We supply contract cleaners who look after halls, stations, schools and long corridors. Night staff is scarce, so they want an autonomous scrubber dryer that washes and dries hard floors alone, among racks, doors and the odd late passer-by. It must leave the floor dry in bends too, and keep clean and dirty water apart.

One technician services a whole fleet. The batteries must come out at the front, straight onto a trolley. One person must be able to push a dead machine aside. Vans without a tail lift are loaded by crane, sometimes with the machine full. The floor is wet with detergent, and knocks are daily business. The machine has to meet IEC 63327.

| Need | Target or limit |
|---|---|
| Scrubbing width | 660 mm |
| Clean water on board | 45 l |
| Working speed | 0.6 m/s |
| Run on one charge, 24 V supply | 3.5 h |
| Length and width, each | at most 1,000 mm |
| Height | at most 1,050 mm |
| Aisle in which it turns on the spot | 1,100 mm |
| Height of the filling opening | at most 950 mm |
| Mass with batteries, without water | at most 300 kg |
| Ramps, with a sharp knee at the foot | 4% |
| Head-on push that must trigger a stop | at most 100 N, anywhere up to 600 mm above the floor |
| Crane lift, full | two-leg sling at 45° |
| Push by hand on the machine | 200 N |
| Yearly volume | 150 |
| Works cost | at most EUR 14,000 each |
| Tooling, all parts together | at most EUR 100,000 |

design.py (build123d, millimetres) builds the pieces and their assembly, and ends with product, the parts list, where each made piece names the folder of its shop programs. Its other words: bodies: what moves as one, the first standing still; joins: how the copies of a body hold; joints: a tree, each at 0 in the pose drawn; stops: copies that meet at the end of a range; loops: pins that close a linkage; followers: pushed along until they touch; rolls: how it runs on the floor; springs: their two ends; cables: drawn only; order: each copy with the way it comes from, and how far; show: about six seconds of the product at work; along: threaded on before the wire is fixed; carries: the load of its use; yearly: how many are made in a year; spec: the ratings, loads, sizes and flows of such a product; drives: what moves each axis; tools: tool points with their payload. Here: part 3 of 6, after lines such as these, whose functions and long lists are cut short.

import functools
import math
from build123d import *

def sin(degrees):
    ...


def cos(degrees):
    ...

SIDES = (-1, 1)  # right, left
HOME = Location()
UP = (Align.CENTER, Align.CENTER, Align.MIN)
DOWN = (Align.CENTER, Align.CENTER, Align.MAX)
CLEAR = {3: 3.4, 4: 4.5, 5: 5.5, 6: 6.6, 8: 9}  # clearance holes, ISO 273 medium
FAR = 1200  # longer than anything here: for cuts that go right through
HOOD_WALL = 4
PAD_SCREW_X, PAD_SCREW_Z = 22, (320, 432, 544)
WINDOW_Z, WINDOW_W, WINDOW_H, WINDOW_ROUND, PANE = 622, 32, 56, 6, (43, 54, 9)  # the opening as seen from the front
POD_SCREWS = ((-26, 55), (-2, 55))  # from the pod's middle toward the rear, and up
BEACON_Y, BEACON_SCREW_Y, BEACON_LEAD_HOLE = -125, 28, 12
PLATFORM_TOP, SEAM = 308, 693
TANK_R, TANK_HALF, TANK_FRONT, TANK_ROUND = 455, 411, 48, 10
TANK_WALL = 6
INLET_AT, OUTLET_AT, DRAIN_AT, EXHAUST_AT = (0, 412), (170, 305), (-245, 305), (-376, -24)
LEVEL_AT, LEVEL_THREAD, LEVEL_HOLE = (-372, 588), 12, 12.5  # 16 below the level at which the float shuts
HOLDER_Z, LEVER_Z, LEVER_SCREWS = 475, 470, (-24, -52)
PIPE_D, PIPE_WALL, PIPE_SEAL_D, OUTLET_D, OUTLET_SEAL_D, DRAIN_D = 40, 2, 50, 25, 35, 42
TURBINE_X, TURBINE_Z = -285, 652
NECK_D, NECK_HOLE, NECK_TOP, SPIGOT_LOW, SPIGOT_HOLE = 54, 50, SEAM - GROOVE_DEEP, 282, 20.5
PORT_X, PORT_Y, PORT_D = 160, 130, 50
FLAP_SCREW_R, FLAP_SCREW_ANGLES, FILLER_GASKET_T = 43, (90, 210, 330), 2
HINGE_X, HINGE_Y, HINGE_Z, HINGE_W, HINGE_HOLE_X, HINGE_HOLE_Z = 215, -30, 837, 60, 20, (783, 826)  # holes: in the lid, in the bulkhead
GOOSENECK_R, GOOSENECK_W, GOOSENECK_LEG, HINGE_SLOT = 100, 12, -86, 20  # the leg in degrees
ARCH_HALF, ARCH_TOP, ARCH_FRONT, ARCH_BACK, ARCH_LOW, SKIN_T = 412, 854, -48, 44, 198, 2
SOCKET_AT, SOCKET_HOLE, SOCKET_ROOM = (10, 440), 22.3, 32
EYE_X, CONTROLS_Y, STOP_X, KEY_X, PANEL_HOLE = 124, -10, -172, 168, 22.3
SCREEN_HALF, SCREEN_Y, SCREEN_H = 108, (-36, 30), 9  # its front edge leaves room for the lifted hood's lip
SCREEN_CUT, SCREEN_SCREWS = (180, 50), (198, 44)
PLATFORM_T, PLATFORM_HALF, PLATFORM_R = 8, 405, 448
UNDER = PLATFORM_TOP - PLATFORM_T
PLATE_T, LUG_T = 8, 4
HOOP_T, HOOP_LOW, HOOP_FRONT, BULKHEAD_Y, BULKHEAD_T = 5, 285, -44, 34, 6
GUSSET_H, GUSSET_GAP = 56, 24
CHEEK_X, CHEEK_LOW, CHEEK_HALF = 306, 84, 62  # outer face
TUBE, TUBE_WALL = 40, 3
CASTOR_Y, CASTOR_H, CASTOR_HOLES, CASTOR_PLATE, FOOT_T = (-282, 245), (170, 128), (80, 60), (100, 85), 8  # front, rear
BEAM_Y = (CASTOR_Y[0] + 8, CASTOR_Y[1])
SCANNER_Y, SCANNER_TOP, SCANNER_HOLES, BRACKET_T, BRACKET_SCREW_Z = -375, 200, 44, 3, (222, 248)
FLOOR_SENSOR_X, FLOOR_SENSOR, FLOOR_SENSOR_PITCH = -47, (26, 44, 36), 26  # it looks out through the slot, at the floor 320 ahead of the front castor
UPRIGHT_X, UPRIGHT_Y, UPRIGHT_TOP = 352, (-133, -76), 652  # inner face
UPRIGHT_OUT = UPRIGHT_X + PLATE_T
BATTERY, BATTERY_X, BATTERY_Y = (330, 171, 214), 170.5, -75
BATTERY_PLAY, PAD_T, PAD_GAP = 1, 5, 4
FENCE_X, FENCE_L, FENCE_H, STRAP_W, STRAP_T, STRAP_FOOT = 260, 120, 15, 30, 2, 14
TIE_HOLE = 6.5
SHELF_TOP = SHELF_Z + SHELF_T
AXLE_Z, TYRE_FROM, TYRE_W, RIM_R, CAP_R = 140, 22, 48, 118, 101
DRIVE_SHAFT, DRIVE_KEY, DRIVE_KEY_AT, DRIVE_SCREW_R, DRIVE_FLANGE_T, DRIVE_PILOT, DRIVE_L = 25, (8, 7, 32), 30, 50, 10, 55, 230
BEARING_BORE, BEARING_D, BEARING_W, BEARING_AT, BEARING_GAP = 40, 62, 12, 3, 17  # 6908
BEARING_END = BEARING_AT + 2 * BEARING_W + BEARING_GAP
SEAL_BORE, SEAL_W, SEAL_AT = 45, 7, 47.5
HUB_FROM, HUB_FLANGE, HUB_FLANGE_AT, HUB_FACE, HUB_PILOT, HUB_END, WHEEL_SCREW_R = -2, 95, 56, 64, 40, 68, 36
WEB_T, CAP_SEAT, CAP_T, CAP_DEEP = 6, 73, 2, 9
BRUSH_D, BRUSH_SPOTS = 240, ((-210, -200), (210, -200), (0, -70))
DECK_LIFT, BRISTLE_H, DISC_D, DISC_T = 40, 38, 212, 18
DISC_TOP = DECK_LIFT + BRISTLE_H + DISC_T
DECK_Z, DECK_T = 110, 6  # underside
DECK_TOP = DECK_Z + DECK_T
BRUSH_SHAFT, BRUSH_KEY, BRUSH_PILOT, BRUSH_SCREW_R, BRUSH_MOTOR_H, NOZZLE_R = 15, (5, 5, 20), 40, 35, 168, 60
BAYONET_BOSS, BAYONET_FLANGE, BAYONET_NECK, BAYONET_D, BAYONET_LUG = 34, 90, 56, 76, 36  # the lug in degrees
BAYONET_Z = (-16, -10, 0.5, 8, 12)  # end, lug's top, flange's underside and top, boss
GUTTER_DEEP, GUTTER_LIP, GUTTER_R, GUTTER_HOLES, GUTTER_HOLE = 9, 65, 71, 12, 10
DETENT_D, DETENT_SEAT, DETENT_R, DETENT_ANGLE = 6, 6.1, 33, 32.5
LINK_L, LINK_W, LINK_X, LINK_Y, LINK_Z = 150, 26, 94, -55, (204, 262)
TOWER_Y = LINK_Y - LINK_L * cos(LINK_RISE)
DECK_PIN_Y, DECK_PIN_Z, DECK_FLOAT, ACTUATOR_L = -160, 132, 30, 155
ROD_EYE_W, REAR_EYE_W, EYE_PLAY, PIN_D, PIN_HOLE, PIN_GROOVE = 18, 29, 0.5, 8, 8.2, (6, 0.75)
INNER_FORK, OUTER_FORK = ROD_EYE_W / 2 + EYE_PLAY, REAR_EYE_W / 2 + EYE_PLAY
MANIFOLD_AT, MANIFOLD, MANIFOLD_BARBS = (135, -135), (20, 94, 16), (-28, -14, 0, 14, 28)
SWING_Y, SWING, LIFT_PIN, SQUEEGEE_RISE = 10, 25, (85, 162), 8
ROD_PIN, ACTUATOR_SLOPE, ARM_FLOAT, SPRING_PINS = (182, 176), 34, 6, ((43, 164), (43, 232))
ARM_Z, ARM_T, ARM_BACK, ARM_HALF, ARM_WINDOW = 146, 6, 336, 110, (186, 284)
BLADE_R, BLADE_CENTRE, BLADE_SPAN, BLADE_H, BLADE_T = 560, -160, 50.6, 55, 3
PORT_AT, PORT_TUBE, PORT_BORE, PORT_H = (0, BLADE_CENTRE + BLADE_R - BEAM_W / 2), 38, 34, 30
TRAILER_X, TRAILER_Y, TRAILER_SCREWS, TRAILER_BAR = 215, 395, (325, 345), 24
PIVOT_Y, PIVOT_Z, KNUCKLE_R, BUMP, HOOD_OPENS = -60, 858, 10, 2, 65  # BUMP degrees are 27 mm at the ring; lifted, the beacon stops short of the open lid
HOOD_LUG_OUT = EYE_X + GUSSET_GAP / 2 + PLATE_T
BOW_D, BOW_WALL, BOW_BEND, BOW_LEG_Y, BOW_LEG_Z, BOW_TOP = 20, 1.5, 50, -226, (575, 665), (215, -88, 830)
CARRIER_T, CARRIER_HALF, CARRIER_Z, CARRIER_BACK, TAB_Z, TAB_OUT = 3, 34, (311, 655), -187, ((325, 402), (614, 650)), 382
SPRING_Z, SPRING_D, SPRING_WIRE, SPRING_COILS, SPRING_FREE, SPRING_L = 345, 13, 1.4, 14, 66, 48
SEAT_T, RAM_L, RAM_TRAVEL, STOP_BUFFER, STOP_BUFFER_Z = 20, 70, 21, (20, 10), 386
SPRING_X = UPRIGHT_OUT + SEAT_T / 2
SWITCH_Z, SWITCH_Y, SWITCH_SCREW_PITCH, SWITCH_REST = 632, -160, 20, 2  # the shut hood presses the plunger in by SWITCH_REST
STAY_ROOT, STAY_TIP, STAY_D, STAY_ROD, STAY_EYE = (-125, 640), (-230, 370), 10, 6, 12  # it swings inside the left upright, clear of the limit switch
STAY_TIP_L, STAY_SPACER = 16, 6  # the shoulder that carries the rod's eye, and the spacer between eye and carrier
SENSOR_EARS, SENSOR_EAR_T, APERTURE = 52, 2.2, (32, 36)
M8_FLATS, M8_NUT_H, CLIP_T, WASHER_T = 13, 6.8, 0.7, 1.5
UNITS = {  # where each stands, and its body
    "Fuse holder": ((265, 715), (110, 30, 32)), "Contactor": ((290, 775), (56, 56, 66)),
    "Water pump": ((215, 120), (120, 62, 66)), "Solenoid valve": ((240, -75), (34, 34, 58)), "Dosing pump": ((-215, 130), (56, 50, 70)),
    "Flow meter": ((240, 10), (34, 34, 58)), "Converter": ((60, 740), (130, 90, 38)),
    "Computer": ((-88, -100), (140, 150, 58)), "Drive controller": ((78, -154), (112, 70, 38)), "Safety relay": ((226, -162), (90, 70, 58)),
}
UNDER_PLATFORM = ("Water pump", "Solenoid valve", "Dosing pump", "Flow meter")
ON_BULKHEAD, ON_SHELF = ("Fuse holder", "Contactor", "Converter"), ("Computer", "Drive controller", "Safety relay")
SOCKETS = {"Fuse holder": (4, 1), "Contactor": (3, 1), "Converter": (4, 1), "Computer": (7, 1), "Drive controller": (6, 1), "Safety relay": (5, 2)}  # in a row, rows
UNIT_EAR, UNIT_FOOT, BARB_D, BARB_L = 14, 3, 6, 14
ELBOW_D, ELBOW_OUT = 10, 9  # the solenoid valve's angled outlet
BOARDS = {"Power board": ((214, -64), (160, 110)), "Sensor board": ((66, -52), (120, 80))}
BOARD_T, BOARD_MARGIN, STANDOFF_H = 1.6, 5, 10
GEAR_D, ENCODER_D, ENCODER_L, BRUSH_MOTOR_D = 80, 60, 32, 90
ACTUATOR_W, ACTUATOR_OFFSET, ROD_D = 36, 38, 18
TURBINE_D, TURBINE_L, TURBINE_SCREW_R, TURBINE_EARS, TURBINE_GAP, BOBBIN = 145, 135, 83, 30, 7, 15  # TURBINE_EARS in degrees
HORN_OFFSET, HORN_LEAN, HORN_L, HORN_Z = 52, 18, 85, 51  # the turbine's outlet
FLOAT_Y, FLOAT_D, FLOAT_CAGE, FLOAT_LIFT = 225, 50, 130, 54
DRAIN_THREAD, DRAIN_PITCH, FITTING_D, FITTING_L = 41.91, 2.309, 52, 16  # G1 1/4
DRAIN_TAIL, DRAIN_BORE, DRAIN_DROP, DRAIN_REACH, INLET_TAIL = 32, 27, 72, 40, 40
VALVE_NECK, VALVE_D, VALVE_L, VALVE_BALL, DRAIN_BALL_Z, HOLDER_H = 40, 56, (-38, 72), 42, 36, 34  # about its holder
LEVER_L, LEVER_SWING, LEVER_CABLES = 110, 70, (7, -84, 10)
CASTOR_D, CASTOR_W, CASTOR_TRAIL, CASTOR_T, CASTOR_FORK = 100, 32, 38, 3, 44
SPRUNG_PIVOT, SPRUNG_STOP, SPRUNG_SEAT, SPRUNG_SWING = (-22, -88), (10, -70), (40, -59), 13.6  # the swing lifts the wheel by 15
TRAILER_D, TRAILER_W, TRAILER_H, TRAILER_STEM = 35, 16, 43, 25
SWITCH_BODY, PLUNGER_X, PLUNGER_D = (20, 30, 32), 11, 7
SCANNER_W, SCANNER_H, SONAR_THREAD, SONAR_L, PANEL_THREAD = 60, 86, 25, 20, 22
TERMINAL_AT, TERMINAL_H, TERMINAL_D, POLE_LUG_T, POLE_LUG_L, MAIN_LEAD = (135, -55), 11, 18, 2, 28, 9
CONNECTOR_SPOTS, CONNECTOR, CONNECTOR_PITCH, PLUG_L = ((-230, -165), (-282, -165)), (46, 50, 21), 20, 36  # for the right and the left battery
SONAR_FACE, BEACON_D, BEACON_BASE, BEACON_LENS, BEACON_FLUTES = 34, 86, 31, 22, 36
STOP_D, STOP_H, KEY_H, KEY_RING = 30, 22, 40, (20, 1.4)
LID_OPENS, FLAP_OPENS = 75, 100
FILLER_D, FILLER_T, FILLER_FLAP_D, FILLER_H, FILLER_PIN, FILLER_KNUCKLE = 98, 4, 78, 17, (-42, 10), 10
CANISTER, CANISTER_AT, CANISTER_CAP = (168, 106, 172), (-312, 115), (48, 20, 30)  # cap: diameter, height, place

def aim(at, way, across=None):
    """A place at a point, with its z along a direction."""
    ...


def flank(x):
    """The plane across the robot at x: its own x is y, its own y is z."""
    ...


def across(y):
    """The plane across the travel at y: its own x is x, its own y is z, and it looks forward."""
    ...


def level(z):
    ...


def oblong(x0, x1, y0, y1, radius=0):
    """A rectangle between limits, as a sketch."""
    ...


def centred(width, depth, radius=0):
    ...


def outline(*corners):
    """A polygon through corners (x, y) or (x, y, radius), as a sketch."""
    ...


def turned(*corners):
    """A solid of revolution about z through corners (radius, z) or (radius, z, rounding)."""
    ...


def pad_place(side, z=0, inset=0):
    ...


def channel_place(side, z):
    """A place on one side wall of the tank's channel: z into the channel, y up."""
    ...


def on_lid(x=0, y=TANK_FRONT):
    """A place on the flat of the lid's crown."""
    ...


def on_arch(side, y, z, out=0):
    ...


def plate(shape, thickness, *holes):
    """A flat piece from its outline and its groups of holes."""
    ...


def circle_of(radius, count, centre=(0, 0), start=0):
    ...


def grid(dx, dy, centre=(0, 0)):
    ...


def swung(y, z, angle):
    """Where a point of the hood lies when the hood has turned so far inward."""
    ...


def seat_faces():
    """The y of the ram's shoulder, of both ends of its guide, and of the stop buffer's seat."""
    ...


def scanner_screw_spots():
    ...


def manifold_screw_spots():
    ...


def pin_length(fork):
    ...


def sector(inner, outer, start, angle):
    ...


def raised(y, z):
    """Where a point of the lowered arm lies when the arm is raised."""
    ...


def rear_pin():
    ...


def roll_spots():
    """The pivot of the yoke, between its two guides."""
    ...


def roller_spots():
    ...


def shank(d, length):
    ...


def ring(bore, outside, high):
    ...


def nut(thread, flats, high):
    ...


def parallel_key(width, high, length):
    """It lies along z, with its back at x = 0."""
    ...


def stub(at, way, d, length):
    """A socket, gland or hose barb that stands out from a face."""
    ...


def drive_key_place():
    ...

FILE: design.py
def wheel_rim():
    web, boss, tyre = HUB_FACE + WEB_T, CAP_SEAT + CAP_DEEP - CAP_T, TYRE_FROM + TYRE_W
    with BuildPart() as rim:
        add(turned(
            (3, HUB_END + 1), (HUB_PILOT / 2, HUB_END + 1), (HUB_PILOT / 2, HUB_FACE), (RIM_R - 7, HUB_FACE), (RIM_R - 5, TYRE_FROM), (RIM_R, TYRE_FROM), (RIM_R, tyre),
            (CAP_R + 1, tyre), (CAP_R + 1, CAP_SEAT - 0.2), (CAP_R - 5, CAP_SEAT - 0.2), (CAP_R - 5, web), (26, web), (22, web + 4), (10, web + 4), (10, boss), (3, boss)))
        with Locations(level(HUB_FACE)), PolarLocations(WHEEL_SCREW_R, 3):
            Cylinder(CLEAR[8] / 2, WEB_T, align=UP, mode=Mode.SUBTRACT)
    return rim.part


def tyre():
    with BuildPart() as rubber:
        add(turned((RIM_R, TYRE_FROM), (AXLE_Z, TYRE_FROM, 8), (AXLE_Z, TYRE_FROM + TYRE_W, 8), (RIM_R, TYRE_FROM + TYRE_W)))
        for z in (TYRE_FROM + TYRE_W * k / 4 for k in (1, 2, 3)):
            add(turned((AXLE_Z - 3, z - 1), (AXLE_Z + 1, z - 1.5), (AXLE_Z + 1, z + 1.5), (AXLE_Z - 3, z + 1)), mode=Mode.SUBTRACT)
        with Locations((0, 0, TYRE_FROM), (0, 0, TYRE_FROM + TYRE_W)):  # rings in the side walls
            for radius in (RIM_R + 4, RIM_R + 10):
                Torus(radius, 1.2, mode=Mode.SUBTRACT)
    return rubber.part


def brush_gearmotor():  # its face is at z = 0
    radius, bore, pilot = BRUSH_MOTOR_D / 2, BRUSH_SHAFT / 2 + 2.55, BRUSH_PILOT / 2
    with BuildPart() as case:
        add(turned(
            (0, 20), (bore, 20), (bore, -DECK_T), (pilot, -DECK_T), (pilot, 0), (radius, 0), (radius, 52), (radius - 5, 58),
            (radius - 5, BRUSH_MOTOR_H - 22), (radius - 3, BRUSH_MOTOR_H - 22), (radius - 3, BRUSH_MOTOR_H, 6), (0, BRUSH_MOTOR_H)))
        with PolarLocations(BRUSH_SCREW_R, 4, 45):
            Cylinder(6 / 2, 12, align=UP, mode=Mode.SUBTRACT)
        add(stub((radius - 8, 0, BRUSH_MOTOR_H - 45), (1, 0, 0), 16, 14))
    return case.part


def brush_key_place():
    return Pos(BRUSH_SHAFT / 2 - 3, 0, -1)


def brush_shaft():  # z = 0 is the brush's top
    radius, end, shoulder, top = BRUSH_SHAFT / 2 - 0.01, BAYONET_Z[0] + 0.5, BAYONET_Z[-1], DECK_TOP - DISC_TOP + 19.9
    with BuildPart() as shaft:
        add(turned((0, end + 14), (3, end + 14), (3, end), (radius - 0.5, end), (radius, end + 0.5), (radius, shoulder), (radius + 2.5, shoulder), (radius + 2.5, top), (0, top)))
        add(brush_key_place() * parallel_key(*BRUSH_KEY), mode=Mode.SUBTRACT)
    return shaft.part


def brush_disc():
    room, lug = BAYONET_D / 2 + 0.5, BAYONET_Z[1]
    with BuildPart() as disc:
        gutter = (GUTTER_LIP, 0), (GUTTER_LIP, -2), (GUTTER_R, -5), (GUTTER_R, -GUTTER_DEEP), (NOZZLE_R - 8, -GUTTER_DEEP), (NOZZLE_R - 10, 0)
        add(turned((room, -DISC_T), (DISC_D / 2, -DISC_T), (DISC_D / 2, -9, 3), (GUTTER_R + 11, -6), (GUTTER_R + 1, 0), *gutter, (room, 0)))
        with Locations(level(-DISC_T)), PolarLocations(GUTTER_R - GUTTER_HOLE / 2 + 0.5, GUTTER_HOLES):  # the lip keeps the whirling water in, and it leaves here, inside the bristles
            Cylinder(GUTTER_HOLE / 2, DISC_T - GUTTER_DEEP + 3, align=UP, mode=Mode.SUBTRACT)
        with BuildSketch(), PolarLocations(0, 3):  # lugs
            add(sector(BAYONET_NECK / 2 + 0.3, room + 1, -29, 58))
        extrude(amount=lug)
        with BuildSketch(level(lug)), PolarLocations(0, 3):  # their stops
            add(sector(room - 4.5, room + 1, BAYONET_LUG / 2, 10))
        extrude(amount=-DISC_T - lug)
    return disc.part


def detent():  # z = 0 is its face; the ball stands 1.5 proud, and sinks in flush
    with BuildPart() as plunger:
        Cylinder(DETENT_D / 2, 7, align=UP)
        with Locations((0, 0, 1)):
            Sphere(2.5)
    return plunger.part


def bristles():
    low = -DISC_T - BRISTLE_H
    with BuildPart() as tufts:
        add(turned((GUTTER_R + 1, -DISC_T), (DISC_D / 2 - 1, -DISC_T), (BRUSH_D / 2, low), (GUTTER_R + 4, low)))
        with BuildSketch(level(low)), PolarLocations(BRUSH_D / 2 - 8, 60):
            Rectangle(24, 2.5)
        extrude(amount=BRISTLE_H, mode=Mode.SUBTRACT)
    return tufts.part


def actuator_eye(width, reach):
    """About its pin, which lies along x; its neck runs so far along z."""
    with BuildPart() as eye:
        with BuildSketch(Plane.YZ):
            Circle(10)
            add(oblong(-9, 9, 0, reach))
            Circle(PIN_D / 2 + 0.025, mode=Mode.SUBTRACT)
        extrude(amount=width / 2, both=True)
    return eye.part

def actuator_case():
    with BuildPart() as case:
        add(actuator_eye(REAR_EYE_W, 20))
        with BuildSketch(level(20)), Locations((ACTUATOR_OFFSET / 2, 0)):
            SlotCenterToCenter(ACTUATOR_OFFSET, ACTUATOR_W)
        extrude(amount=28)
        add(stub((ACTUATOR_OFFSET, 0, 48), (0, 0, 1), ACTUATOR_W - 2, 62))
        add(stub((ACTUATOR_OFFSET + 14, 0, 34), (1, 0, 0), 12, 12))
        add(turned((0, 48), (14, 48), (14, ACTUATOR_L - 29), (ROD_D / 2 + 0.05, ACTUATOR_L - 29), (ROD_D / 2 + 0.05, 52), (0, 52)))
    return case.part


def actuator_rod():
    with BuildPart() as rod:
        add(Pos(0, 0, ACTUATOR_L) * actuator_eye(ROD_EYE_W, -12))
        add(stub((0, 0, 52), (0, 0, 1), ROD_D - 0.02, ACTUATOR_L - 52 - 11))
    return rod.part


# Castors
def castor_plate():
    with BuildPart() as top:
        add(Pos(0, 0, -CASTOR_T) * plate(centred(*CASTOR_PLATE, 7.5), CASTOR_T, (CLEAR[8], grid(*CASTOR_HOLES))))
        add(turned((0, -CASTOR_T), (23, -CASTOR_T), (29, -7.5), (6, -7.5), (6, -15.7), (9, -15.7), (7, -18.7), (0, -18.7)))  # race and king pin
    return top.part


def fork(top, crown, gap, sheet, axle, axle_d):
    """A pressed fork with its axle, which lies along x at (y, z) = axle."""
    with BuildPart() as part:
        with BuildSketch(Plane.YZ):
            with Locations(axle):
                Circle(1.3 * axle_d)
            add(oblong(-crown / 2, crown / 2, top - 8, top))
            make_hull()
        extrude(amount=gap / 2 + sheet, both=True)
        with Locations((0, 0, top - sheet)):
            Box(gap, FAR, FAR, align=DOWN, mode=Mode.SUBTRACT)
        with Locations((0, *axle)):
            Cylinder(axle_d / 2, gap + 2 * sheet + 1.4 * axle_d, rotation=(0, 90, 0))
    return part.part


def swivel(body):
    with BuildPart() as part:
        add(body)
        add(turned((0, -7.6), (29, -7.6), (32, -13), (0, -13)))
        Cylinder(6.1, 20, align=DOWN, mode=Mode.SUBTRACT)
    return part.part


def castor_axle(k):
    return CASTOR_TRAIL, CASTOR_D / 2 - CASTOR_H[k]


def castor_fork():
    return swivel(fork(-13, 64, CASTOR_FORK, 2.5, castor_axle(1), 10))


def channel(gap, top, web, *eyes):
    """A pressed channel: its web lies under top, between two values of y; its cheeks run out round the eyes."""
    with BuildPart() as part:
        with BuildSketch(Plane.YZ):
            add(oblong(*web, top - 8, top))
            with Locations(*eyes):
                Circle(13)
            make_hull()
        extrude(amount=gap / 2 + 3, both=True)
        with Locations((0, 0, top - 3)):
            Box(gap, FAR, FAR, align=DOWN, mode=Mode.SUBTRACT)
    return part.part


def cross_pin(at, d, length=CASTOR_FORK + 18):
    return stub((-length / 2, *at), (1, 0, 0), d, length)


def sprung_castor_fork():
    pivot, rest = Vector(0, *SPRUNG_PIVOT), Vector(0, *SPRUNG_STOP)
    swung = pivot + (rest - pivot).rotate(Axis.X, SPRUNG_SWING)
    with BuildPart() as part:
        add(channel(CASTOR_FORK + 6.6, -13, (-32, SPRUNG_SEAT[0] + 14), SPRUNG_PIVOT, SPRUNG_STOP))
        add(cross_pin(SPRUNG_PIVOT, 10))
        add(cross_pin(list((rest + swung) / 2)[1:], 6 + (swung - rest).length), mode=Mode.SUBTRACT)  # ends the arm's swing
    return swivel(part.part)


def sprung_castor_arm():
    (y, top) = SPRUNG_SEAT
    with BuildPart() as arm:
        add(channel(CASTOR_FORK, top, (y - 34, y + 14), SPRUNG_PIVOT, castor_axle(0)))
        add(cross_pin(castor_axle(0), 10))
        add(cross_pin(SPRUNG_STOP, 6))
        add(cross_pin(SPRUNG_PIVOT, 10.2), mode=Mode.SUBTRACT)
    return arm.part


def sprung_length():
    return -16 - SPRUNG_SEAT[1]


def small_wheel(d, tread, hub, axle_d):
    half = [(axle_d / 2 + 0.1, hub / 2), (axle_d, hub / 2), (axle_d, tread / 4), (0.35 * d, tread / 4), (0.38 * d, tread / 2), (d / 2, tread / 2, 0.1 * tread)]
    return turned(*half, *[(r, -z, *rest) for r, z, *rest in reversed(half)])


def trailer_fork():
    with BuildPart() as part:
        add(fork(0, 26, TRAILER_W + 2, 2, (0, TRAILER_D / 2 - TRAILER_H), 5))
        Cylinder(8 / 2, TRAILER_STEM, align=UP)
    return part.part


# Water and air
def horn_place():
    """The root of the turbine's outlet, which leaves the fan case at a tangent."""
    return Rot(0, 0, -HORN_LEAN) * aim((-HORN_OFFSET, 0, HORN_Z), (0, -1, 0))


def turbine():  # its inlet is at z = 0
    radius, ears = TURBINE_D / 2, BOBBIN - TURBINE_GAP
    with BuildPart() as case:
        add(turned((0, 25), (PIPE_D / 2 + 1, 25), (PIPE_D / 2 + 1, 0), (radius, 0, 5), (radius, 78, 5), (46, 78), (46, TURBINE_L, 10), (0, TURBINE_L)))
        with BuildSketch(level(ears)), PolarLocations(TURBINE_SCREW_R, 3, TURBINE_EARS):
            add(oblong(-14, 9, -9, 9, 4))
            Circle(CLEAR[4] / 2, mode=Mode.SUBTRACT)
        extrude(amount=UNIT_FOOT)
        with Locations(horn_place()):
            Cylinder(PORT_TUBE / 2, HORN_L, align=UP)
            Cylinder(PORT_BORE / 2, HORN_L, align=UP, mode=Mode.SUBTRACT)
        add(stub((0, 0, TURBINE_L), (0, 0, 1), 16, 8))
    return case.part


def elbow(outside, bore, down, along):
    """A pipe bend about its corner: one leg points down, the other along -y."""
    with BuildPart() as bend:
        for d, mode, extra in ((outside, Mode.ADD, 0), (bore, Mode.SUBTRACT, 1)):
            with BuildPart(mode=mode):
                Sphere(d / 2 + 0.5)
                add(stub((0, 0, 0), (0, 0, -1), d - 0.2 * (1 - extra), down + extra))
                add(stub((0, 0, 0), (0, -1, 0), d - 0.2 * (1 - extra), along + extra))
    return bend.part


def threaded_elbow(outside, bore, down, along):
    """An elbow whose lower leg ends in a G1 1/4 socket; about that socket's face."""
    with BuildPart() as bend:
        add(Pos(0, 0, down) * elbow(outside, bore, down - FITTING_L - 2, along))
        add(ring(bore + 2, FITTING_D, FITTING_L + 4))
        Cylinder(DRAIN_THREAD / 2, FITTING_L, align=UP, mode=Mode.SUBTRACT)
    return bend.part


def inlet_tail():  # z = 0 is the tank's outside; it takes the cuff of the 38 mm hose
    thread, bore, tube, top = DRAIN_THREAD / 2, PORT_BORE / 2 - 1, PORT_TUBE / 2, TANK_WALL + FITTING_L - 2
    return turned((bore, top), (thread, top), (thread, 0), (FITTING_D / 2, 0), (FITTING_D / 2, -5), (tube, -5), (tube, 1 - INLET_TAIL), (tube - 1, -INLET_TAIL), (bore, -INLET_TAIL))


def level_switch():  # z = 0 is the tank's outside; its prism points into the tank
    with BuildPart() as switch:
        add(turned((0, 16), (4, 16), (4, 0), (LEVEL_THREAD / 2, 0), (LEVEL_THREAD / 2, -14), (4.5, -14), (0, -19)))
        add(nut(6, 17, 5))
    return switch.part


def float_cage():  # about the corner of its elbow
    room, bore = FLOAT_D / 2 + 1, PIPE_D / 2 - PIPE_WALL
    seat = -FLOAT_CAGE + 3 + FLOAT_D / 2 + FLOAT_LIFT + math.sqrt((FLOAT_D / 2) ** 2 - bore**2)
    with BuildPart() as cage:
        add(elbow(PIPE_D + 0.2, 2 * bore, -seat, FLOAT_Y - BULKHEAD_Y + 5))
        add(turned((bore, seat + 3), (room + 3, seat + 3), (room + 3, -FLOAT_CAGE), (0, -FLOAT_CAGE), (0, 3 - FLOAT_CAGE), (room, 3 - FLOAT_CAGE), (room, seat), (bore, seat)))
        with Locations(level((seat - FLOAT_CAGE) / 2)), PolarLocations(room, 6):
            Box(12, 16, seat + FLOAT_CAGE - 10, mode=Mode.SUBTRACT)
    return cage.part


def float_ball():
    with BuildPart() as ball:
        Sphere(FLOAT_D / 2)
    return ball.part


def drain_fitting():  # z = 0 is the tank's underside
    thread, bore, brim, low = DRAIN_THREAD / 2, DRAIN_TAIL / 2, FITTING_D / 2, 2 - FITTING_L
    return turned((bore, TANK_WALL + 3), (brim, TANK_WALL + 3), (brim, TANK_WALL), (thread, TANK_WALL), (thread, low), (bore, low))


def drain_valve():  # it ends the drain hose, and hangs mouth up in its holder, at z = 0
    (low, top), bore, tail, neck, body = VALVE_L, DRAIN_BORE / 2, DRAIN_TAIL / 2, VALVE_NECK / 2, VALVE_D / 2
    with BuildPart() as valve:
        add(turned((bore, low), (tail, low), (tail, -10), (neck, -10), (neck, 8), (body, 8, 3), (body, top - 8, 3), (neck, top - 8), (neck, top), (bore, top)))
        with Locations((0, 0, DRAIN_BALL_Z)):
            Sphere(VALVE_BALL / 2 + 0.05, mode=Mode.SUBTRACT)
        add(stub((0, 0, DRAIN_BALL_Z), (0, 1, 0), 10.1, VALVE_D), mode=Mode.SUBTRACT)
    return valve.part


def drain_ball():  # with its wing handle; drawn shut
    with BuildPart() as ball:
        Sphere(VALVE_BALL / 2)
        add(stub((0, 0, 0), (0, 1, 0), 10, VALVE_D / 2 + 4))
        with BuildSketch(across(VALVE_D / 2 + 2)):
            SlotOverall(56, 12)
        extrude(amount=-14)
        Cylinder(DRAIN_BORE / 2, VALVE_D, rotation=(0, 90, 0), mode=Mode.SUBTRACT)
    return ball.part


def valve_holder():  # a spring clip; z = 0 is the wall
    radius = VALVE_NECK / 2
    with BuildPart() as clip:
        with BuildSketch(Plane.XZ):
            add(oblong(-10, 10, 0, HOLDER_H - radius + 2))
            with Locations((0, HOLDER_H)):
                Circle(radius + 2.5)
                Circle(radius, mode=Mode.SUBTRACT)
            add(oblong(3 - radius, radius - 3, HOLDER_H, FAR), mode=Mode.SUBTRACT)
        extrude(amount=8, both=True)
        with Locations((0, 0, HOLDER_H)):
            CounterBoreHole(CLEAR[6] / 2, 6, HOLDER_H - 4)
    return clip.part


def lever_base():  # about its pin; z = 0 is the wall
    x, y, z = LEVER_CABLES
    with BuildPart() as base:
        add(plate(oblong(-15, 15, y + 8, 15, 5), 4, (CLEAR[6], [(0, spot) for spot in LEVER_SCREWS])))
        add(turned((0, 4), (11, 4), (11, 9), (4, 9), (4, 17.2), (7, 17.2), (7, 20), (0, 20)))
        with Locations((0, y + 16, 4)):  # cable stops
            Box(26, 12, 12, align=UP)
        for side in SIDES:
            add(stub((side * x, y, z), (0, 1, 0), 8, 12))
        add(stub((0, y, z), (0, 1, 0), 5, 12))  # outlet of the switch's lead
    return base.part


def release_lever():
    with BuildPart() as lever:
        with BuildSketch(level(9.1)):
            Circle(13)
            add(oblong(-7, 7, 0, LEVER_L - 50))
            Circle(4.05, mode=Mode.SUBTRACT)
        extrude(amount=8)
        with Locations(aim((0, LEVER_L - 55, 16), (0, 1, 0))):  # grip
            add(turned((0, 0), (9, 0), (10, 55, 6), (0, 55)))
    return lever.part


def strainer():  # z = 0 is the spigot's end; its tail backs the soft spigot under the hose clip and inside the grommet
    tail, top = SPIGOT_HOLE / 2, PLATFORM_TOP + TANK_WALL + 4 - SPIGOT_LOW
    with BuildPart() as bowl:
        add(turned((16, 0), (20, -4), (20, -56, 8), (0, -56), (0, -52), (6, -52), (6, top), (tail - 1, top), (tail, top - 3), (tail, 0)))
        add(stub((0, -15, -34), (0, -1, 0), BARB_D, 5 + BARB_L))
        add(stub((0, 0, -34), (0, -1, 0), BARB_D - 2, 40), mode=Mode.SUBTRACT)
    return bowl.part


def hose_clip(d):
    band = d / 2 + 0.7
    with BuildPart() as clip:
        add(ring(d, 2 * band, 9))
        add(stub((-9, band + 4, 4.5), (1, 0, 0), 8.6, 20))  # worm
    return clip.part


def manifold():
    with BuildPart() as block:
        add(plate(centred(*MANIFOLD[:2], 4), MANIFOLD[2], (CLEAR[4], [(0, y - MANIFOLD_AT[1]) for _, y in manifold_screw_spots()])))
        with Locations(*[(0, y, MANIFOLD[2] / 2) for y in MANIFOLD_BARBS]):
            Cylinder(BARB_D / 2, MANIFOLD[2] / 2 + BARB_L, align=UP)
            Cylinder(BARB_D / 2 - 1, MANIFOLD[2] / 2 + BARB_L, align=UP, mode=Mode.SUBTRACT)
        with Locations((0, 0, MANIFOLD[2] / 2)):
            Cylinder(BARB_D / 2, 2 * MANIFOLD_BARBS[-1] + BARB_D, rotation=(90, 0, 0), mode=Mode.SUBTRACT)
    return block.part


def nozzle():
    return turned((0.4, -9), (3, -9), (3, 0), (5.5, 0), (5.5, 5), (BARB_D / 2, 5), (BARB_D / 2, 5 + BARB_L), (1.5, 5 + BARB_L), (1.5, -6), (0.4, -8))


def canister():
    d, high, x = CANISTER_CAP
    with BuildPart() as can:
        Box(*CANISTER, align=UP)
        fillet(can.edges(), 16)
        add(stub((x, 0, CANISTER[2] - 2), (0, 0, 1), d, high + 2))
        add(stub((x, 0, CANISTER[2] + high / 2), (0, -1, 0), BARB_D - 2, d / 2 + 8))
    return can.part


def filler_base():
    y, z = FILLER_PIN
    with BuildPart() as base:
        bore = PORT_D / 2 - 3
        add(turned((bore, -16), (bore + 2.5, -16), (bore + 2.5, 0), (FILLER_D / 2, 0), (FILLER_D / 2, FILLER_T, 2), (bore, FILLER_T)))
        with Locations(*circle_of(FLAP_SCREW_R, 3, start=FLAP_SCREW_ANGLES[0])):
            Cylinder(CLEAR[4] / 2, FILLER_T, align=UP, mode=Mode.SUBTRACT)
        with BuildSketch(flank(-FILLER_KNUCKLE), flank(FILLER_KNUCKLE)), Locations((y, z - 2)):  # hinge eyes
            SlotOverall(14, 10, rotation=90)
        extrude(amount=FILLER_KNUCKLE / 2 - 0.4, both=True)
        add(stub((-2.4 * FILLER_KNUCKLE, y, z), (1, 0, 0), 3, 4.8 * FILLER_KNUCKLE))
    return base.part


def filler_flap():
    y, z = FILLER_PIN
    with BuildPart() as flap:
        add(turned((0, FILLER_T), (FILLER_FLAP_D / 2 - 3, FILLER_T), (FILLER_FLAP_D / 2 - 3, FILLER_H - 4, 6), (0, FILLER_H)))
        with BuildSketch(*[flank(2 * k * FILLER_KNUCKLE) for k in (-1, 0, 1)]):  # knuckles
            with Locations((y + 9, z)):
                SlotOverall(27, 9)
            with Locations((y, z)):
                Circle(1.55, mode=Mode.SUBTRACT)
        extrude(amount=FILLER_KNUCKLE / 2, both=True)
        with Locations((0, FILLER_FLAP_D / 2 - 6, z + 1)):  # lip for a finger
            Box(26, 12, 3)
    return flap.part


def hinge_fixed_leaf():  # about its pin, which lies along x; two cheeks reach through the bulkhead from the strips behind it
    face, z, gap = BULKHEAD_Y + BULKHEAD_T - HINGE_Y, HINGE_HOLE_Z[1] - HINGE_Z, GOOSENECK_W + 0.4
    stop = Rot(LID_OPENS + GOOSENECK_LEG, 0, 0) * Pos(0, 55, GOOSENECK_W / 2 + 3)
    with BuildPart() as leaf:
        with BuildSketch(Plane.YZ):
            Circle(6)
            add(outline((0, 6), (face, 3), (face, z - 12), (0, -6)))
        extrude(amount=HINGE_SLOT / 2 - 0.5, both=True)
        with BuildSketch(Plane.YZ):
            add(oblong(face, face + 7, z - 12, z + 12))
        extrude(amount=HINGE_W / 2, both=True)
        Box(gap, FAR, FAR, mode=Mode.SUBTRACT)
        with Locations(HOME, stop):
            Cylinder(3, gap + 2, rotation=(0, 90, 0))
        with Locations(*[aim((side * HINGE_HOLE_X, face, z), (0, -1, 0)) for side in SIDES]):
            Hole(6 / 2)
    return leaf.part


def hinge_moving_leaf():  # a gooseneck: its pin lies so far ahead that the lid comes down on the gasket, and rises clear of the arch
    face, z = TANK_FRONT - HINGE_Y, HINGE_HOLE_Z[0] - HINGE_Z
    with BuildPart() as leaf:
        with BuildSketch(Plane.YZ):
            add(sector(GOOSENECK_R - GOOSENECK_W, GOOSENECK_R, GOOSENECK_LEG, 70))
            add(oblong(0, GOOSENECK_R, -GOOSENECK_W / 2, GOOSENECK_W / 2), rotation=GOOSENECK_LEG)
            add(oblong(face, FAR, -FAR, FAR), mode=Mode.SUBTRACT)
            Circle(GOOSENECK_W / 2)
            Circle(3.02, mode=Mode.SUBTRACT)
        extrude(amount=GOOSENECK_W / 2, both=True)
        with BuildSketch(across(face)), Locations((0, z)):
            RectangleRounded(HINGE_W, 30, 5)
            with GridLocations(2 * HINGE_HOLE_X, 0, 2, 1):
                Circle(CLEAR[6] / 2, mode=Mode.SUBTRACT)
        extrude(amount=4)
    return leaf.part


# Units on two screws
def foot(name):
    length, width, _ = UNITS[name][1]
    return plate(centred(length + 2 * UNIT_EAR, width, 4), UNIT_FOOT, (CLEAR[4], [(side * (length + UNIT_EAR) / 2, 0) for side in SIDES]))


def socket_spots(name):
    """The sockets or terminals on top of a unit, row by row."""
    (length, width, high), (count, rows) = UNITS[name][1], SOCKETS[name]
    return [((k - (count - 1) / 2) * length / count, (row - (rows - 1) / 2) * width / rows, high) for row in range(rows) for k in range(count)]


def cased(name, fins=0):
    length, width, high = UNITS[name][1]
    with BuildPart() as unit:
        add(foot(name))
        with BuildSketch():
            RectangleRounded(length, width - 2, 4)
        extrude(amount=high - 8)
        if fins:
            with BuildSketch(level(high - 8)), GridLocations(length / fins, 0.64 * width, fins, 2):
                Rectangle(3, 0.3 * width)
            extrude(amount=6)
        with Locations(*socket_spots(name)):
            Cylinder(7, 8, align=DOWN)
    return unit.part


def barb_spots(name):
    length, width, high = UNITS[name][1]
    return [(length / 2 - 21 if length > high else 0, side * (width / 2 + BARB_L), high / 4) for side in SIDES]


def wetted(name):
    """A pump, valve or meter: a round motor or coil on a head with two barbs, and a socket."""
    length, width, high = UNITS[name][1]
    with BuildPart() as unit:
        add(foot(name))
        if length > high:
            add(stub((-length / 2, 0, high - width / 2), (1, 0, 0), width, length - 40))
            with Locations((length / 2 - 21, 0)):
                Box(42, width - 2, high - 2, align=UP)
            Box(length / 2, width / 2, high / 2, align=UP)
        else:
            Box(length, width - 2, high / 2, align=UP)
            Cylinder(width / 2 - 2, high, align=UP)
        for d, mode in ((BARB_D, Mode.ADD), (BARB_D - 2, Mode.SUBTRACT)):
            add(stub(barb_spots(name)[0], (0, 1, 0), d, width + 2 * BARB_L), mode=mode)
        add(stub((0, 0, high - 4), (0, 0, 1), 12, 10))
    return unit.part


def valve_outlet(out=ELBOW_D / 2 + BARB_L):
    """A point on the solenoid valve's outlet, so far from the elbow's corner: the barb's tip, if nothing is said."""
    x, y, z = barb_spots("Solenoid valve")[1]
    return x, y - BARB_L + ELBOW_OUT, z + out


def solenoid_valve():  # its outlet is angled, and points down at the deck
    corner, bore = valve_outlet(0), BARB_D - 2
    root = (corner[0], corner[1] - ELBOW_OUT - 1, corner[2])
    with BuildPart() as unit:
        add(wetted("Solenoid valve"))
        add(stub(root, (0, 1, 0), ELBOW_D, ELBOW_OUT + 1 + ELBOW_D / 2 + 1))
        add(stub(corner, (0, 0, 1), BARB_D, ELBOW_D / 2 + BARB_L))
        add(stub(root, (0, 1, 0), bore, ELBOW_OUT + 1 + BARB_D / 2), mode=Mode.SUBTRACT)
        add(stub(corner, (0, 0, 1), bore, ELBOW_D / 2 + BARB_L), mode=Mode.SUBTRACT)
    return unit.part


def pole_spots():
    return [(side * TERMINAL_AT[0], TERMINAL_AT[1]) for side in SIDES]


def battery():
    with BuildPart() as block:
        with BuildSketch():
            RectangleRounded(*BATTERY[:2], 6)
        extrude(amount=BATTERY[2])
        with Locations(level(BATTERY[2])), Locations(*pole_spots()):
            Cylinder(TERMINAL_D / 2, TERMINAL_H, align=UP)
        with Locations(level(BATTERY[2] + TERMINAL_H)), Locations(*pole_spots()):
            Cylinder(8 / 2, 14, align=DOWN, mode=Mode.SUBTRACT)
    return block.part


def pole_lug():  # its barrel points forward
    with BuildPart() as lug:
        with BuildSketch():
            Circle(8)
            add(oblong(-4, 4, -16, 0))
            Circle(8.4 / 2, mode=Mode.SUBTRACT)
        extrude(amount=POLE_LUG_T)
        add(stub((0, -POLE_LUG_L, MAIN_LEAD / 2), (0, 1, 0), MAIN_LEAD - 0.4, POLE_LUG_L - 13))
    return lug.part


def pole_cap():  # z = 0 is the pole's top; it covers pole, screw and lug
    with BuildPart() as cap:
        for wall, mode in ((2, Mode.ADD), (0, Mode.SUBTRACT)):
            with BuildSketch(level(-TERMINAL_H + 1)):
                Circle(TERMINAL_D / 2 + wall)
                add(oblong(-MAIN_LEAD / 2 - wall, MAIN_LEAD / 2 + wall, -POLE_LUG_L, 0))
            extrude(amount=TERMINAL_H - 1 + MAIN_LEAD + wall, mode=mode)
    return cap.part


def battery_socket():  # the half that is screwed to the shelf; the plug comes from the front
    width, length, high = CONNECTOR
    with BuildPart() as socket:
        add(plate(centred(width, length, 3), high, (CLEAR[4], [(0, way * CONNECTOR_PITCH / 2) for way in SIDES])))
        with Locations((0, -length / 2, high / 2)):
            Box(width - 6, 20, high - 6, mode=Mode.SUBTRACT)
    return socket.part


def battery_plug():
    width, length, high = CONNECTOR
    with BuildPart() as plug:
        with Locations((0, -(length + PLUG_L) / 2, high / 2 + 0.5)):
            Box(width, PLUG_L, high - 1)
        fillet(plug.edges().filter_by(Axis.Y), 3)
        with Locations((0, -length / 2, high / 2)):
            Box(width - 6, 19, high - 6)
    return plug.part


# Sensors and controls
def scanner():  # it hangs from its base, at z = 0
    with BuildPart() as unit:
        with BuildSketch():
            RectangleRounded(SCANNER_W, SCANNER_W, 5)
        extrude(amount=-46)
        add(turned((0, -46), (28, -46), (25, -SCANNER_H, 4), (0, -SCANNER_H)))
        with Locations(*[(x, y - SCANNER_Y) for x, y in scanner_screw_spots()]):
            Cylinder(4 / 2, 8, align=DOWN, mode=Mode.SUBTRACT)
        add(stub((SCANNER_W / 2, 0, -20), (1, 0, 0), 14, 10))
    return unit.part


def sonar():
    face = SONAR_FACE / 2
    return turned((0, 1.5), (8, 1.5), (8, 0.5), (10, 0.5), (12, 4), (face, 4, 2), (face, 0), (SONAR_THREAD / 2, 0), (SONAR_THREAD / 2, 4 - SONAR_L), (5, 4 - SONAR_L), (5, -SONAR_L), (0, -SONAR_L))


def side_sensor():
    with BuildPart() as unit:
        add(plate(centred(SENSOR_EARS + 10, 10, 4), SENSOR_EAR_T, (CLEAR[3], [(side * SENSOR_EARS / 2, 0) for side in SIDES])))
        Box(APERTURE[0] + 6, APERTURE[1] + 6, 20, align=UP)
        Cylinder(12, 2, align=DOWN)
        add(stub((0, -APERTURE[1] / 2, 11), (0, -1, 0), 10, 10))
    return unit.part


def drop_sensor():  # it looks down; its back is at z = 0
    pitch = POD_SCREWS[1][0] - POD_SCREWS[0][0]
    with BuildPart() as unit:
        with BuildSketch():
            add(oblong(-pitch / 2 - 3, pitch / 2 + 3, -7, 9))
        extrude(amount=-12)
        with GridLocations(pitch, 0, 2, 1):
            Cylinder(3 / 2, 6, align=DOWN, mode=Mode.SUBTRACT)
    return unit.part


def floor_sensor():  # it hangs from its back, at z = 0, and looks forward and down at 45 degrees
    width, length, high = FLOOR_SENSOR
    with BuildPart() as unit:
        with BuildSketch(Plane.YZ):
            add(outline((-length / 2, 0), (length / 2, 0), (length / 2, -high), (18 - length / 2, -high), (-length / 2, 18 - high)))
        extrude(amount=width / 2, both=True)
        add(stub((0, 9 - length / 2, 9 - high), (0, -1, -1), 16, 1.5))
        add(stub((0, length / 2, -14), (0, 1, 0), 10, 8))
        with GridLocations(0, FLOOR_SENSOR_PITCH, 1, 2):
            Cylinder(4 / 2, 8, align=DOWN, mode=Mode.SUBTRACT)
    return unit.part


def stay_length(angle=0):
    return math.dist(STAY_ROOT, swung(*STAY_TIP, angle))


def stay_tube():  # about the screw in the upright; the rod's collar meets the end of its wide bore when the hood is right open
    outside, guide, wide, end = STAY_D / 2, STAY_ROD / 2 + 0.05, STAY_ROD / 2 + 1, stay_length() - 20
    stop = 26 + stay_length(-HOOD_OPENS) - stay_length()
    with BuildPart() as tube:
        add(actuator_eye(STAY_EYE - 0.4, 11))
        add(turned((0, 10), (outside, 10), (outside, end), (guide, end), (guide, stop), (wide, stop), (wide, 12), (0, 12)))
    return tube.part


def stay_rod():
    rod, collar = STAY_ROD / 2, STAY_ROD / 2 + 0.9
    with BuildPart() as part:
        add(Pos(0, 0, stay_length()) * actuator_eye(STAY_TIP_L - STAY_SPACER - 0.4, -11))
        add(turned((0, 20), (collar, 20), (collar, 26), (rod, 26), (rod, stay_length() - 10), (0, stay_length() - 10)))
    return part.part


def limit_switch():  # on the upright's face, at z = 0; its plunger points along -y
    thick, long, high = SWITCH_BODY
    with BuildPart() as body:
        add(plate(centred(high, long, 3), thick, (CLEAR[4], [(side * SWITCH_SCREW_PITCH / 2, 0) for side in SIDES])))
        add(stub((0, -long / 2, PLUNGER_X), (0, 1, 0), PLUNGER_D + 0.1, 12 + switch_travel()), mode=Mode.SUBTRACT)
        add(stub((0, long / 2, PLUNGER_X), (0, 1, 0), 10, 8))
    return body.part


def switch_travel():
    return round((PIVOT_Z - SWITCH_Z) * sin(BUMP) + 1, 1)


def switch_plunger():
    tip = CARRIER_BACK - SWITCH_Y
    with BuildPart() as plunger:
        add(stub((0, tip, PLUNGER_X), (0, 1, 0), PLUNGER_D, 12 - tip - SWITCH_BODY[1] / 2))
        fillet(plunger.edges().sort_by(Axis.Y)[0], 3)
    return plunger.part


def cable_mount():
    with BuildPart() as mount:
        Cylinder(7, 14, align=DOWN)
        Cylinder(5 / 2, 7, align=DOWN, mode=Mode.SUBTRACT)
        with Locations((0, 0, -10.5)):
            Box(5, 14, 3, mode=Mode.SUBTRACT)  # for the tie
    return mount.part


def tie_holder():  # three barbs, 0.3 over the hole, bite into it
    core, tip = TIE_HOLE / 2 - 0.75, TIE_HOLE / 2 + 0.15
    barbs = [point for z in (-1, -3, -5) for point in ((core, z), (tip, z), (tip, z - 0.6), (core, z - 1.6))]
    with BuildPart() as holder:
        add(turned((0, 14), (5, 14), (5, 2), (8, 2), (8, 0), (core, 0), *barbs, (0, -6.6)))
        with Locations((0, 0, 10.5)):
            Box(5, 14, 3, mode=Mode.SUBTRACT)  # for the tie
    return holder.part


def beacon_base():
    radius = BEACON_D / 2
    with BuildPart() as base:
        add(turned((0, -12), (5, -12), (5, 0), (radius, 0), (radius, BEACON_BASE), (0, BEACON_BASE)))
        with GridLocations(0, 2 * BEACON_SCREW_Y, 1, 2):
            Cylinder(4 / 2, 10, align=UP, mode=Mode.SUBTRACT)
    return base.part


def beacon_lens():
    radius, top = BEACON_D / 2, BEACON_BASE + BEACON_LENS
    with BuildPart() as lens:
        add(turned((radius - 3, BEACON_BASE), (radius, BEACON_BASE), (radius - 1, top - 3, 9), (0, top), (0, top - 3), (radius - 4, top - 6, 6)))
        with Locations(level(BEACON_BASE + 2)), PolarLocations(radius + 1, BEACON_FLUTES):
            Cylinder(2.4, BEACON_LENS, align=UP, mode=Mode.SUBTRACT)
    return lens.part


def screen():
    with BuildPart() as unit:
        with BuildSketch():
            RectangleRounded(2 * SCREEN_HALF, SCREEN_Y[1] - SCREEN_Y[0], 6)
        extrude(amount=SCREEN_H)
        chamfer(unit.edges().group_by(Axis.Z)[-1], 2)
        with Locations((0, 0, SCREEN_H)):
            Box(SCREEN_CUT[0], SCREEN_CUT[1] + 6, 2, mode=Mode.SUBTRACT)
        Box(SCREEN_CUT[0] - 5, SCREEN_CUT[1] - 5, 26, align=DOWN)
        with GridLocations(*SCREEN_SCREWS, 2, 2):
            Cylinder(4 / 2, 7, align=UP, mode=Mode.SUBTRACT)
        add(stub((0, 0, -26), (0, 0, -1), 16, 8))
    return unit.part


def stop_button():
    head = STOP_D / 2
    return turned((0, STOP_H), (head, STOP_H - 1, 3), (head, STOP_H - 9), (9, STOP_H - 10), (9, 6), (14, 6, 1.5), (14, 0), *shank(PANEL_THREAD, 16))


def key_switch():
    with BuildPart() as switch:
        add(turned((0, 11), (11, 11), (11, 9), (14.5, 9, 1.5), (14.5, 0), *shank(PANEL_THREAD, 16)))
        with BuildSketch(Plane.YZ):  # the key
            add(oblong(-4, 4, 10, KEY_H - 18))
            add(oblong(-11, 11, KEY_H - 22, KEY_H, 7))
            with Locations((0, KEY_H - 6)):
                Circle(2.5, mode=Mode.SUBTRACT)
        extrude(amount=1.2, both=True)
    return switch.part


def key_ring():
    with BuildPart() as part:
        Torus(KEY_RING[0] / 2, KEY_RING[1] / 2)
    return part.part


def contact_block():  # it screws on from behind the panel
    with BuildPart() as block:
        add(ring(PANEL_THREAD, 30, 16))
        with Locations((0, 0, 16)):
            Box(28, 28, 30, align=UP)
    return block.part


def charging_socket():  # its three contacts are sleeves, sunk out of a finger's reach; the third is the pilot, which holds the drives off
    with BuildPart() as socket:
        add(turned((0, SKIN_T - 0.2), (15, SKIN_T - 0.2), (15, 0), *shank(PANEL_THREAD, 26)))
        with Locations(level(SKIN_T)), PolarLocations(5, 3, 90):
            Cylinder(1.75, 20, align=DOWN, mode=Mode.SUBTRACT)
        with Locations(level(SKIN_T)):  # groove for the plug's shroud
            add(Pos(0, 0, -12) * ring(17, 19, 12), mode=Mode.SUBTRACT)
    return socket.part


# Circuit boards
def board_holes(name):
    return grid(*(side - 2 * BOARD_MARGIN for side in BOARDS[name][1]))


def board_screw_spots(*names):
    return [(BOARDS[name][0][0] + x, BOARDS[name][0][1] + y) for name in names for x, y in board_holes(name)]


def make_power_board():
    return plate(RectangleRounded(*BOARDS["Power board"][1], 3), BOARD_T, (3.2, board_holes("Power board")))


def make_sensor_board():
    return plate(RectangleRounded(*BOARDS["Sensor board"][1], 3), BOARD_T, (3.2, board_holes("Sensor board")))


# Where every copy stands
def on_flank(x, y=0, z=0):
    """The place of a flat piece that is drawn as seen from the left, with its right face at x."""
    return flank(x).location * Pos(y, z)


def pair(near, thickness, y=0, z=0):
    """Two such pieces, so far from the middle."""
    return [on_flank(-near - thickness, y, z), on_flank(near, y, z)]


def outward(x, y, z, way=1):
    """A place on each side, whose z points away from the middle."""
    return [aim((side * x, y, z), (side * way, 0, 0), (0, side * way, 0)) for side in SIDES]


def upward(spots, z):
    return [Pos(x, y, z) for x, y in spots]


def downward(spots, z):
    return [Pos(x, y, z) * Rot(180, 0, 0) for x, y in spots]


def forward(spots, y):
    return [across(y).location * Pos(x, z) for x, z in spots]


def within(places, *inner):
    """The same inner places in each of several units."""
    return [outer * at for outer in places for at in inner]


def behind(depth):
    return Pos(0, 0, -depth) * Rot(180, 0, 0)


def unit_place(name):
    spot = [UNITS[name][0]]
    if name in ON_BULKHEAD:
        return forward(spot, BULKHEAD_Y)[0]
    return (downward(spot, UNDER) if name in UNDER_PLATFORM else upward(spot, SHELF_TOP))[0]


def unit_screw_places(*names):
    return [unit_place(name) * Pos(side * (UNITS[name][1][0] + UNIT_EAR) / 2, 0, UNIT_FOOT) for name in names for side in SIDES]


def pinned(at, fork):
    """A pin across a fork, and its clip."""
    head = aim((-fork - LUG_T - 0.2, *at), (-1, 0, 0), (0, 0, 1))
    return head, head * Pos(0, 0, -pin_length(fork) - CLIP_T - 0.025)


AXLES = outward(CHEEK_X, 0, AXLE_Z)
BRUSHES = upward(BRUSH_SPOTS, DISC_TOP)
BRUSH_MOTORS = [at * Rot(0, 0, turn) for at, turn in zip(upward(BRUSH_SPOTS, DECK_TOP), (0, 180, 180))]
CASTORS = [Pos(0, y, z) for y, z in zip(CASTOR_Y, CASTOR_H)]
CASTOR_AXLES = [at * on_flank(0, *castor_axle(k)) for k, at in enumerate(CASTORS)]
LINK_ROOTS = [(LINK_Y, z) for z in LINK_Z]

LINK_TIPS = [(TOWER_Y, z + DECK_LIFT / 2) for z in LINK_Z]
DECK_PIN, DECK_ANCHOR = (DECK_PIN_Y, DECK_PIN_Z), (DECK_PIN_Y, DECK_PIN_Z + ACTUATOR_L)
RAISED = Pos(0, *LIFT_PIN) * Rot(SQUEEGEE_RISE, 0, 0) * Pos(0, -LIFT_PIN[0], -LIFT_PIN[1])
DECK_ACTUATOR = aim((0, *DECK_ANCHOR), (0, 0, -1), (1, 0, 0))
SQUEEGEE_ACTUATOR = aim((0, *rear_pin()), (0, cos(ACTUATOR_SLOPE), -sin(ACTUATOR_SLOPE)), (1, 0, 0))
SHORT_PINS = [pinned(at, INNER_FORK) for at in (DECK_PIN, raised(*ROD_PIN), raised(*SPRING_PINS[0]))]
LONG_PINS = [pinned(at, OUTER_FORK) for at in (DECK_ANCHOR, rear_pin(), LIFT_PIN, SPRING_PINS[1])]
TRAILER_SPOTS = [(side * TRAILER_X, TRAILER_Y) for side in SIDES]
TRAILERS = within([RAISED], *upward(TRAILER_SPOTS, TRAILER_H))
ROLLERS = within([RAISED], *upward(roller_spots(), BLADE_H))
ROLL_PINS = within([RAISED], *within(forward(roll_spots(), ARM_BACK), behind(0)))  # on the arm's flange, z to the rear
BEARINGS = within(AXLES, Pos(0, 0, BEARING_AT), Pos(0, 0, BEARING_END - BEARING_W))
VALVE = channel_place(-1, HOLDER_Z) * Pos(0, 0, HOLDER_H) * Rot(-90, 0, 180)
DRAIN_KNEE = (VALVE * Pos(0, 0, PLATFORM_TOP - DRAIN_DROP - HOLDER_Z)).position
DRAIN_ELBOW = aim((*DRAIN_AT, PLATFORM_TOP), (0, 0, -1), (DRAIN_KNEE.Y - DRAIN_AT[1], DRAIN_AT[0] - DRAIN_KNEE.X, 0))
LEVER = channel_place(1, LEVER_Z)
LEVEL_SWITCH = forward([LEVEL_AT], TANK_FRONT)[0]
BATTERIES = upward([(side * BATTERY_X, BATTERY_Y) for side in SIDES], PLATFORM_TOP)
POLES = within(BATTERIES, *upward(pole_spots(), BATTERY[2] + TERMINAL_H))
CONNECTORS = upward(CONNECTOR_SPOTS, SHELF_TOP)
STAY = aim((UPRIGHT_X - STAY_EYE / 2, *STAY_ROOT), Vector(0, *STAY_TIP) - Vector(0, *STAY_ROOT), (1, 0, 0))
BOW_LUG_TURN = math.degrees(math.atan2(BOW_TOP[2] - PIVOT_Z, BOW_TOP[1] - PIVOT_Y))
RAM_HEAD, SEAT_FRONT, SEAT_BACK, SEAT_NOSE = seat_faces()
SWITCHES = [aim((side * UPRIGHT_OUT, SWITCH_Y, SWITCH_Z), (side, 0, 0), (0, 0, -side)) for side in SIDES]
PAD_SCREWS = [pad_place(side, z) * Pos(way * PAD_SCREW_X, 0) for side in SIDES for z in PAD_SCREW_Z for way in SIDES]
SIDE_SENSORS = [pad_place(side, WINDOW_Z, HOOD_WALL + CARRIER_T) * Rot(0, 180, 0) for side in SIDES]
TURBINE = forward([(TURBINE_X, TURBINE_Z)], BULKHEAD_Y - TURBINE_GAP)[0]
FLOAT = Pos(TURBINE_X, FLOAT_Y, TURBINE_Z)
PORTS = [on_lid(side * PORT_X, PORT_Y) for side in SIDES]
FILLER_Z = 0.8 * FILLER_GASKET_T
FILLERS = within(PORTS, Pos(0, 0, FILLER_Z))
HINGES = [Pos(side * HINGE_X, HINGE_Y, HINGE_Z) for side in SIDES]
CONTROLS = upward([(STOP_X, CONTROLS_Y), (KEY_X, CONTROLS_Y)], ARCH_TOP)
EYES = upward([(side * EYE_X, CONTROLS_Y) for side in SIDES], ARCH_TOP)
SOCKET = on_arch(-1, *SOCKET_AT, -SKIN_T)
SKIRT_TURNS = [Rot(0, 180, 0), HOME]
BOARD_Z = SHELF_TOP + STANDOFF_H
SPRING_ENDS = [(side * SPRING_X, SPRING_Z) for side in SIDES]

PLACES = {
    # welded frame
    "Platform": [Pos(0, 0, UNDER)],
    "Cheek": pair(CHEEK_X - PLATE_T, PLATE_T),
    "Cross beam": [aim((PLATE_T - CHEEK_X, y, UNDER - TUBE / 2), (1, 0, 0), (0, 1, 0)) for y in BEAM_Y],
    "Front post": [Pos(0, CASTOR_Y[0])],
    "Rear post": [Pos(0, CASTOR_Y[1])],
    "Castor foot": CASTORS,
    "Bulkhead": [across(BULKHEAD_Y + BULKHEAD_T).location],
    "Hoop": [HOME],
    "Eye gusset": pair(EYE_X - GUSSET_GAP / 2 - LUG_T, LUG_T),
    "Hood lug": pair(HOOD_LUG_OUT - PLATE_T, PLATE_T),
    "Link hanger": pair(LINK_X - PLATE_T, PLATE_T),
    "Actuator lug": pair(OUTER_FORK, LUG_T, *DECK_ANCHOR),
    "Upright": pair(UPRIGHT_X, PLATE_T),
    "Spring seat": pair(UPRIGHT_OUT, SEAT_T),
    "Fence": [Pos(*spot, PLATFORM_TOP + FENCE_H / 2) * Rot(90, 0, 0) for spot in (*[(k * BATTERY_X, BATTERY_Y) for k in (-2, 0, 2)], (PLATE_T / 2 - PLATFORM_HALF, CANISTER_AT[1]))]
    + [Pos(side * FENCE_X, BATTERY_Y + BATTERY[1] / 2 + PLATE_T / 2 + BATTERY_PLAY, PLATFORM_TOP + FENCE_H / 2) * flank(0).location for side in SIDES],
    # drive wheels
    "Bearing housing": AXLES,
    "Bearing inner ring": BEARINGS,
    "Bearing outer ring": BEARINGS,
    "Bearing spacer": within(AXLES, Pos(0, 0, BEARING_AT + BEARING_W)),
    "Bore circlip": within(AXLES, Pos(0, 0, BEARING_END)),
    "Hub circlip": within(AXLES, Pos(0, 0, BEARING_AT - 1.75)),
    "Hub seal": within(AXLES, Pos(0, 0, SEAL_AT)),
    "Wheel hub": AXLES,
    "Drive gearmotor": AXLES,
    "Drive shaft": AXLES,
    "Drive key": within(AXLES, drive_key_place()),
    "Drive screw": within(AXLES, *downward(circle_of(DRIVE_SCREW_R, 4, start=45), -PLATE_T - DRIVE_FLANGE_T)),
    "Wheel rim": AXLES,
    "Tyre": AXLES,
    "Wheel screw": within(AXLES, *upward(circle_of(WHEEL_SCREW_R, 3), HUB_FACE + WEB_T)),
    "Wheel cap": within(AXLES, Pos(0, 0, CAP_SEAT)),
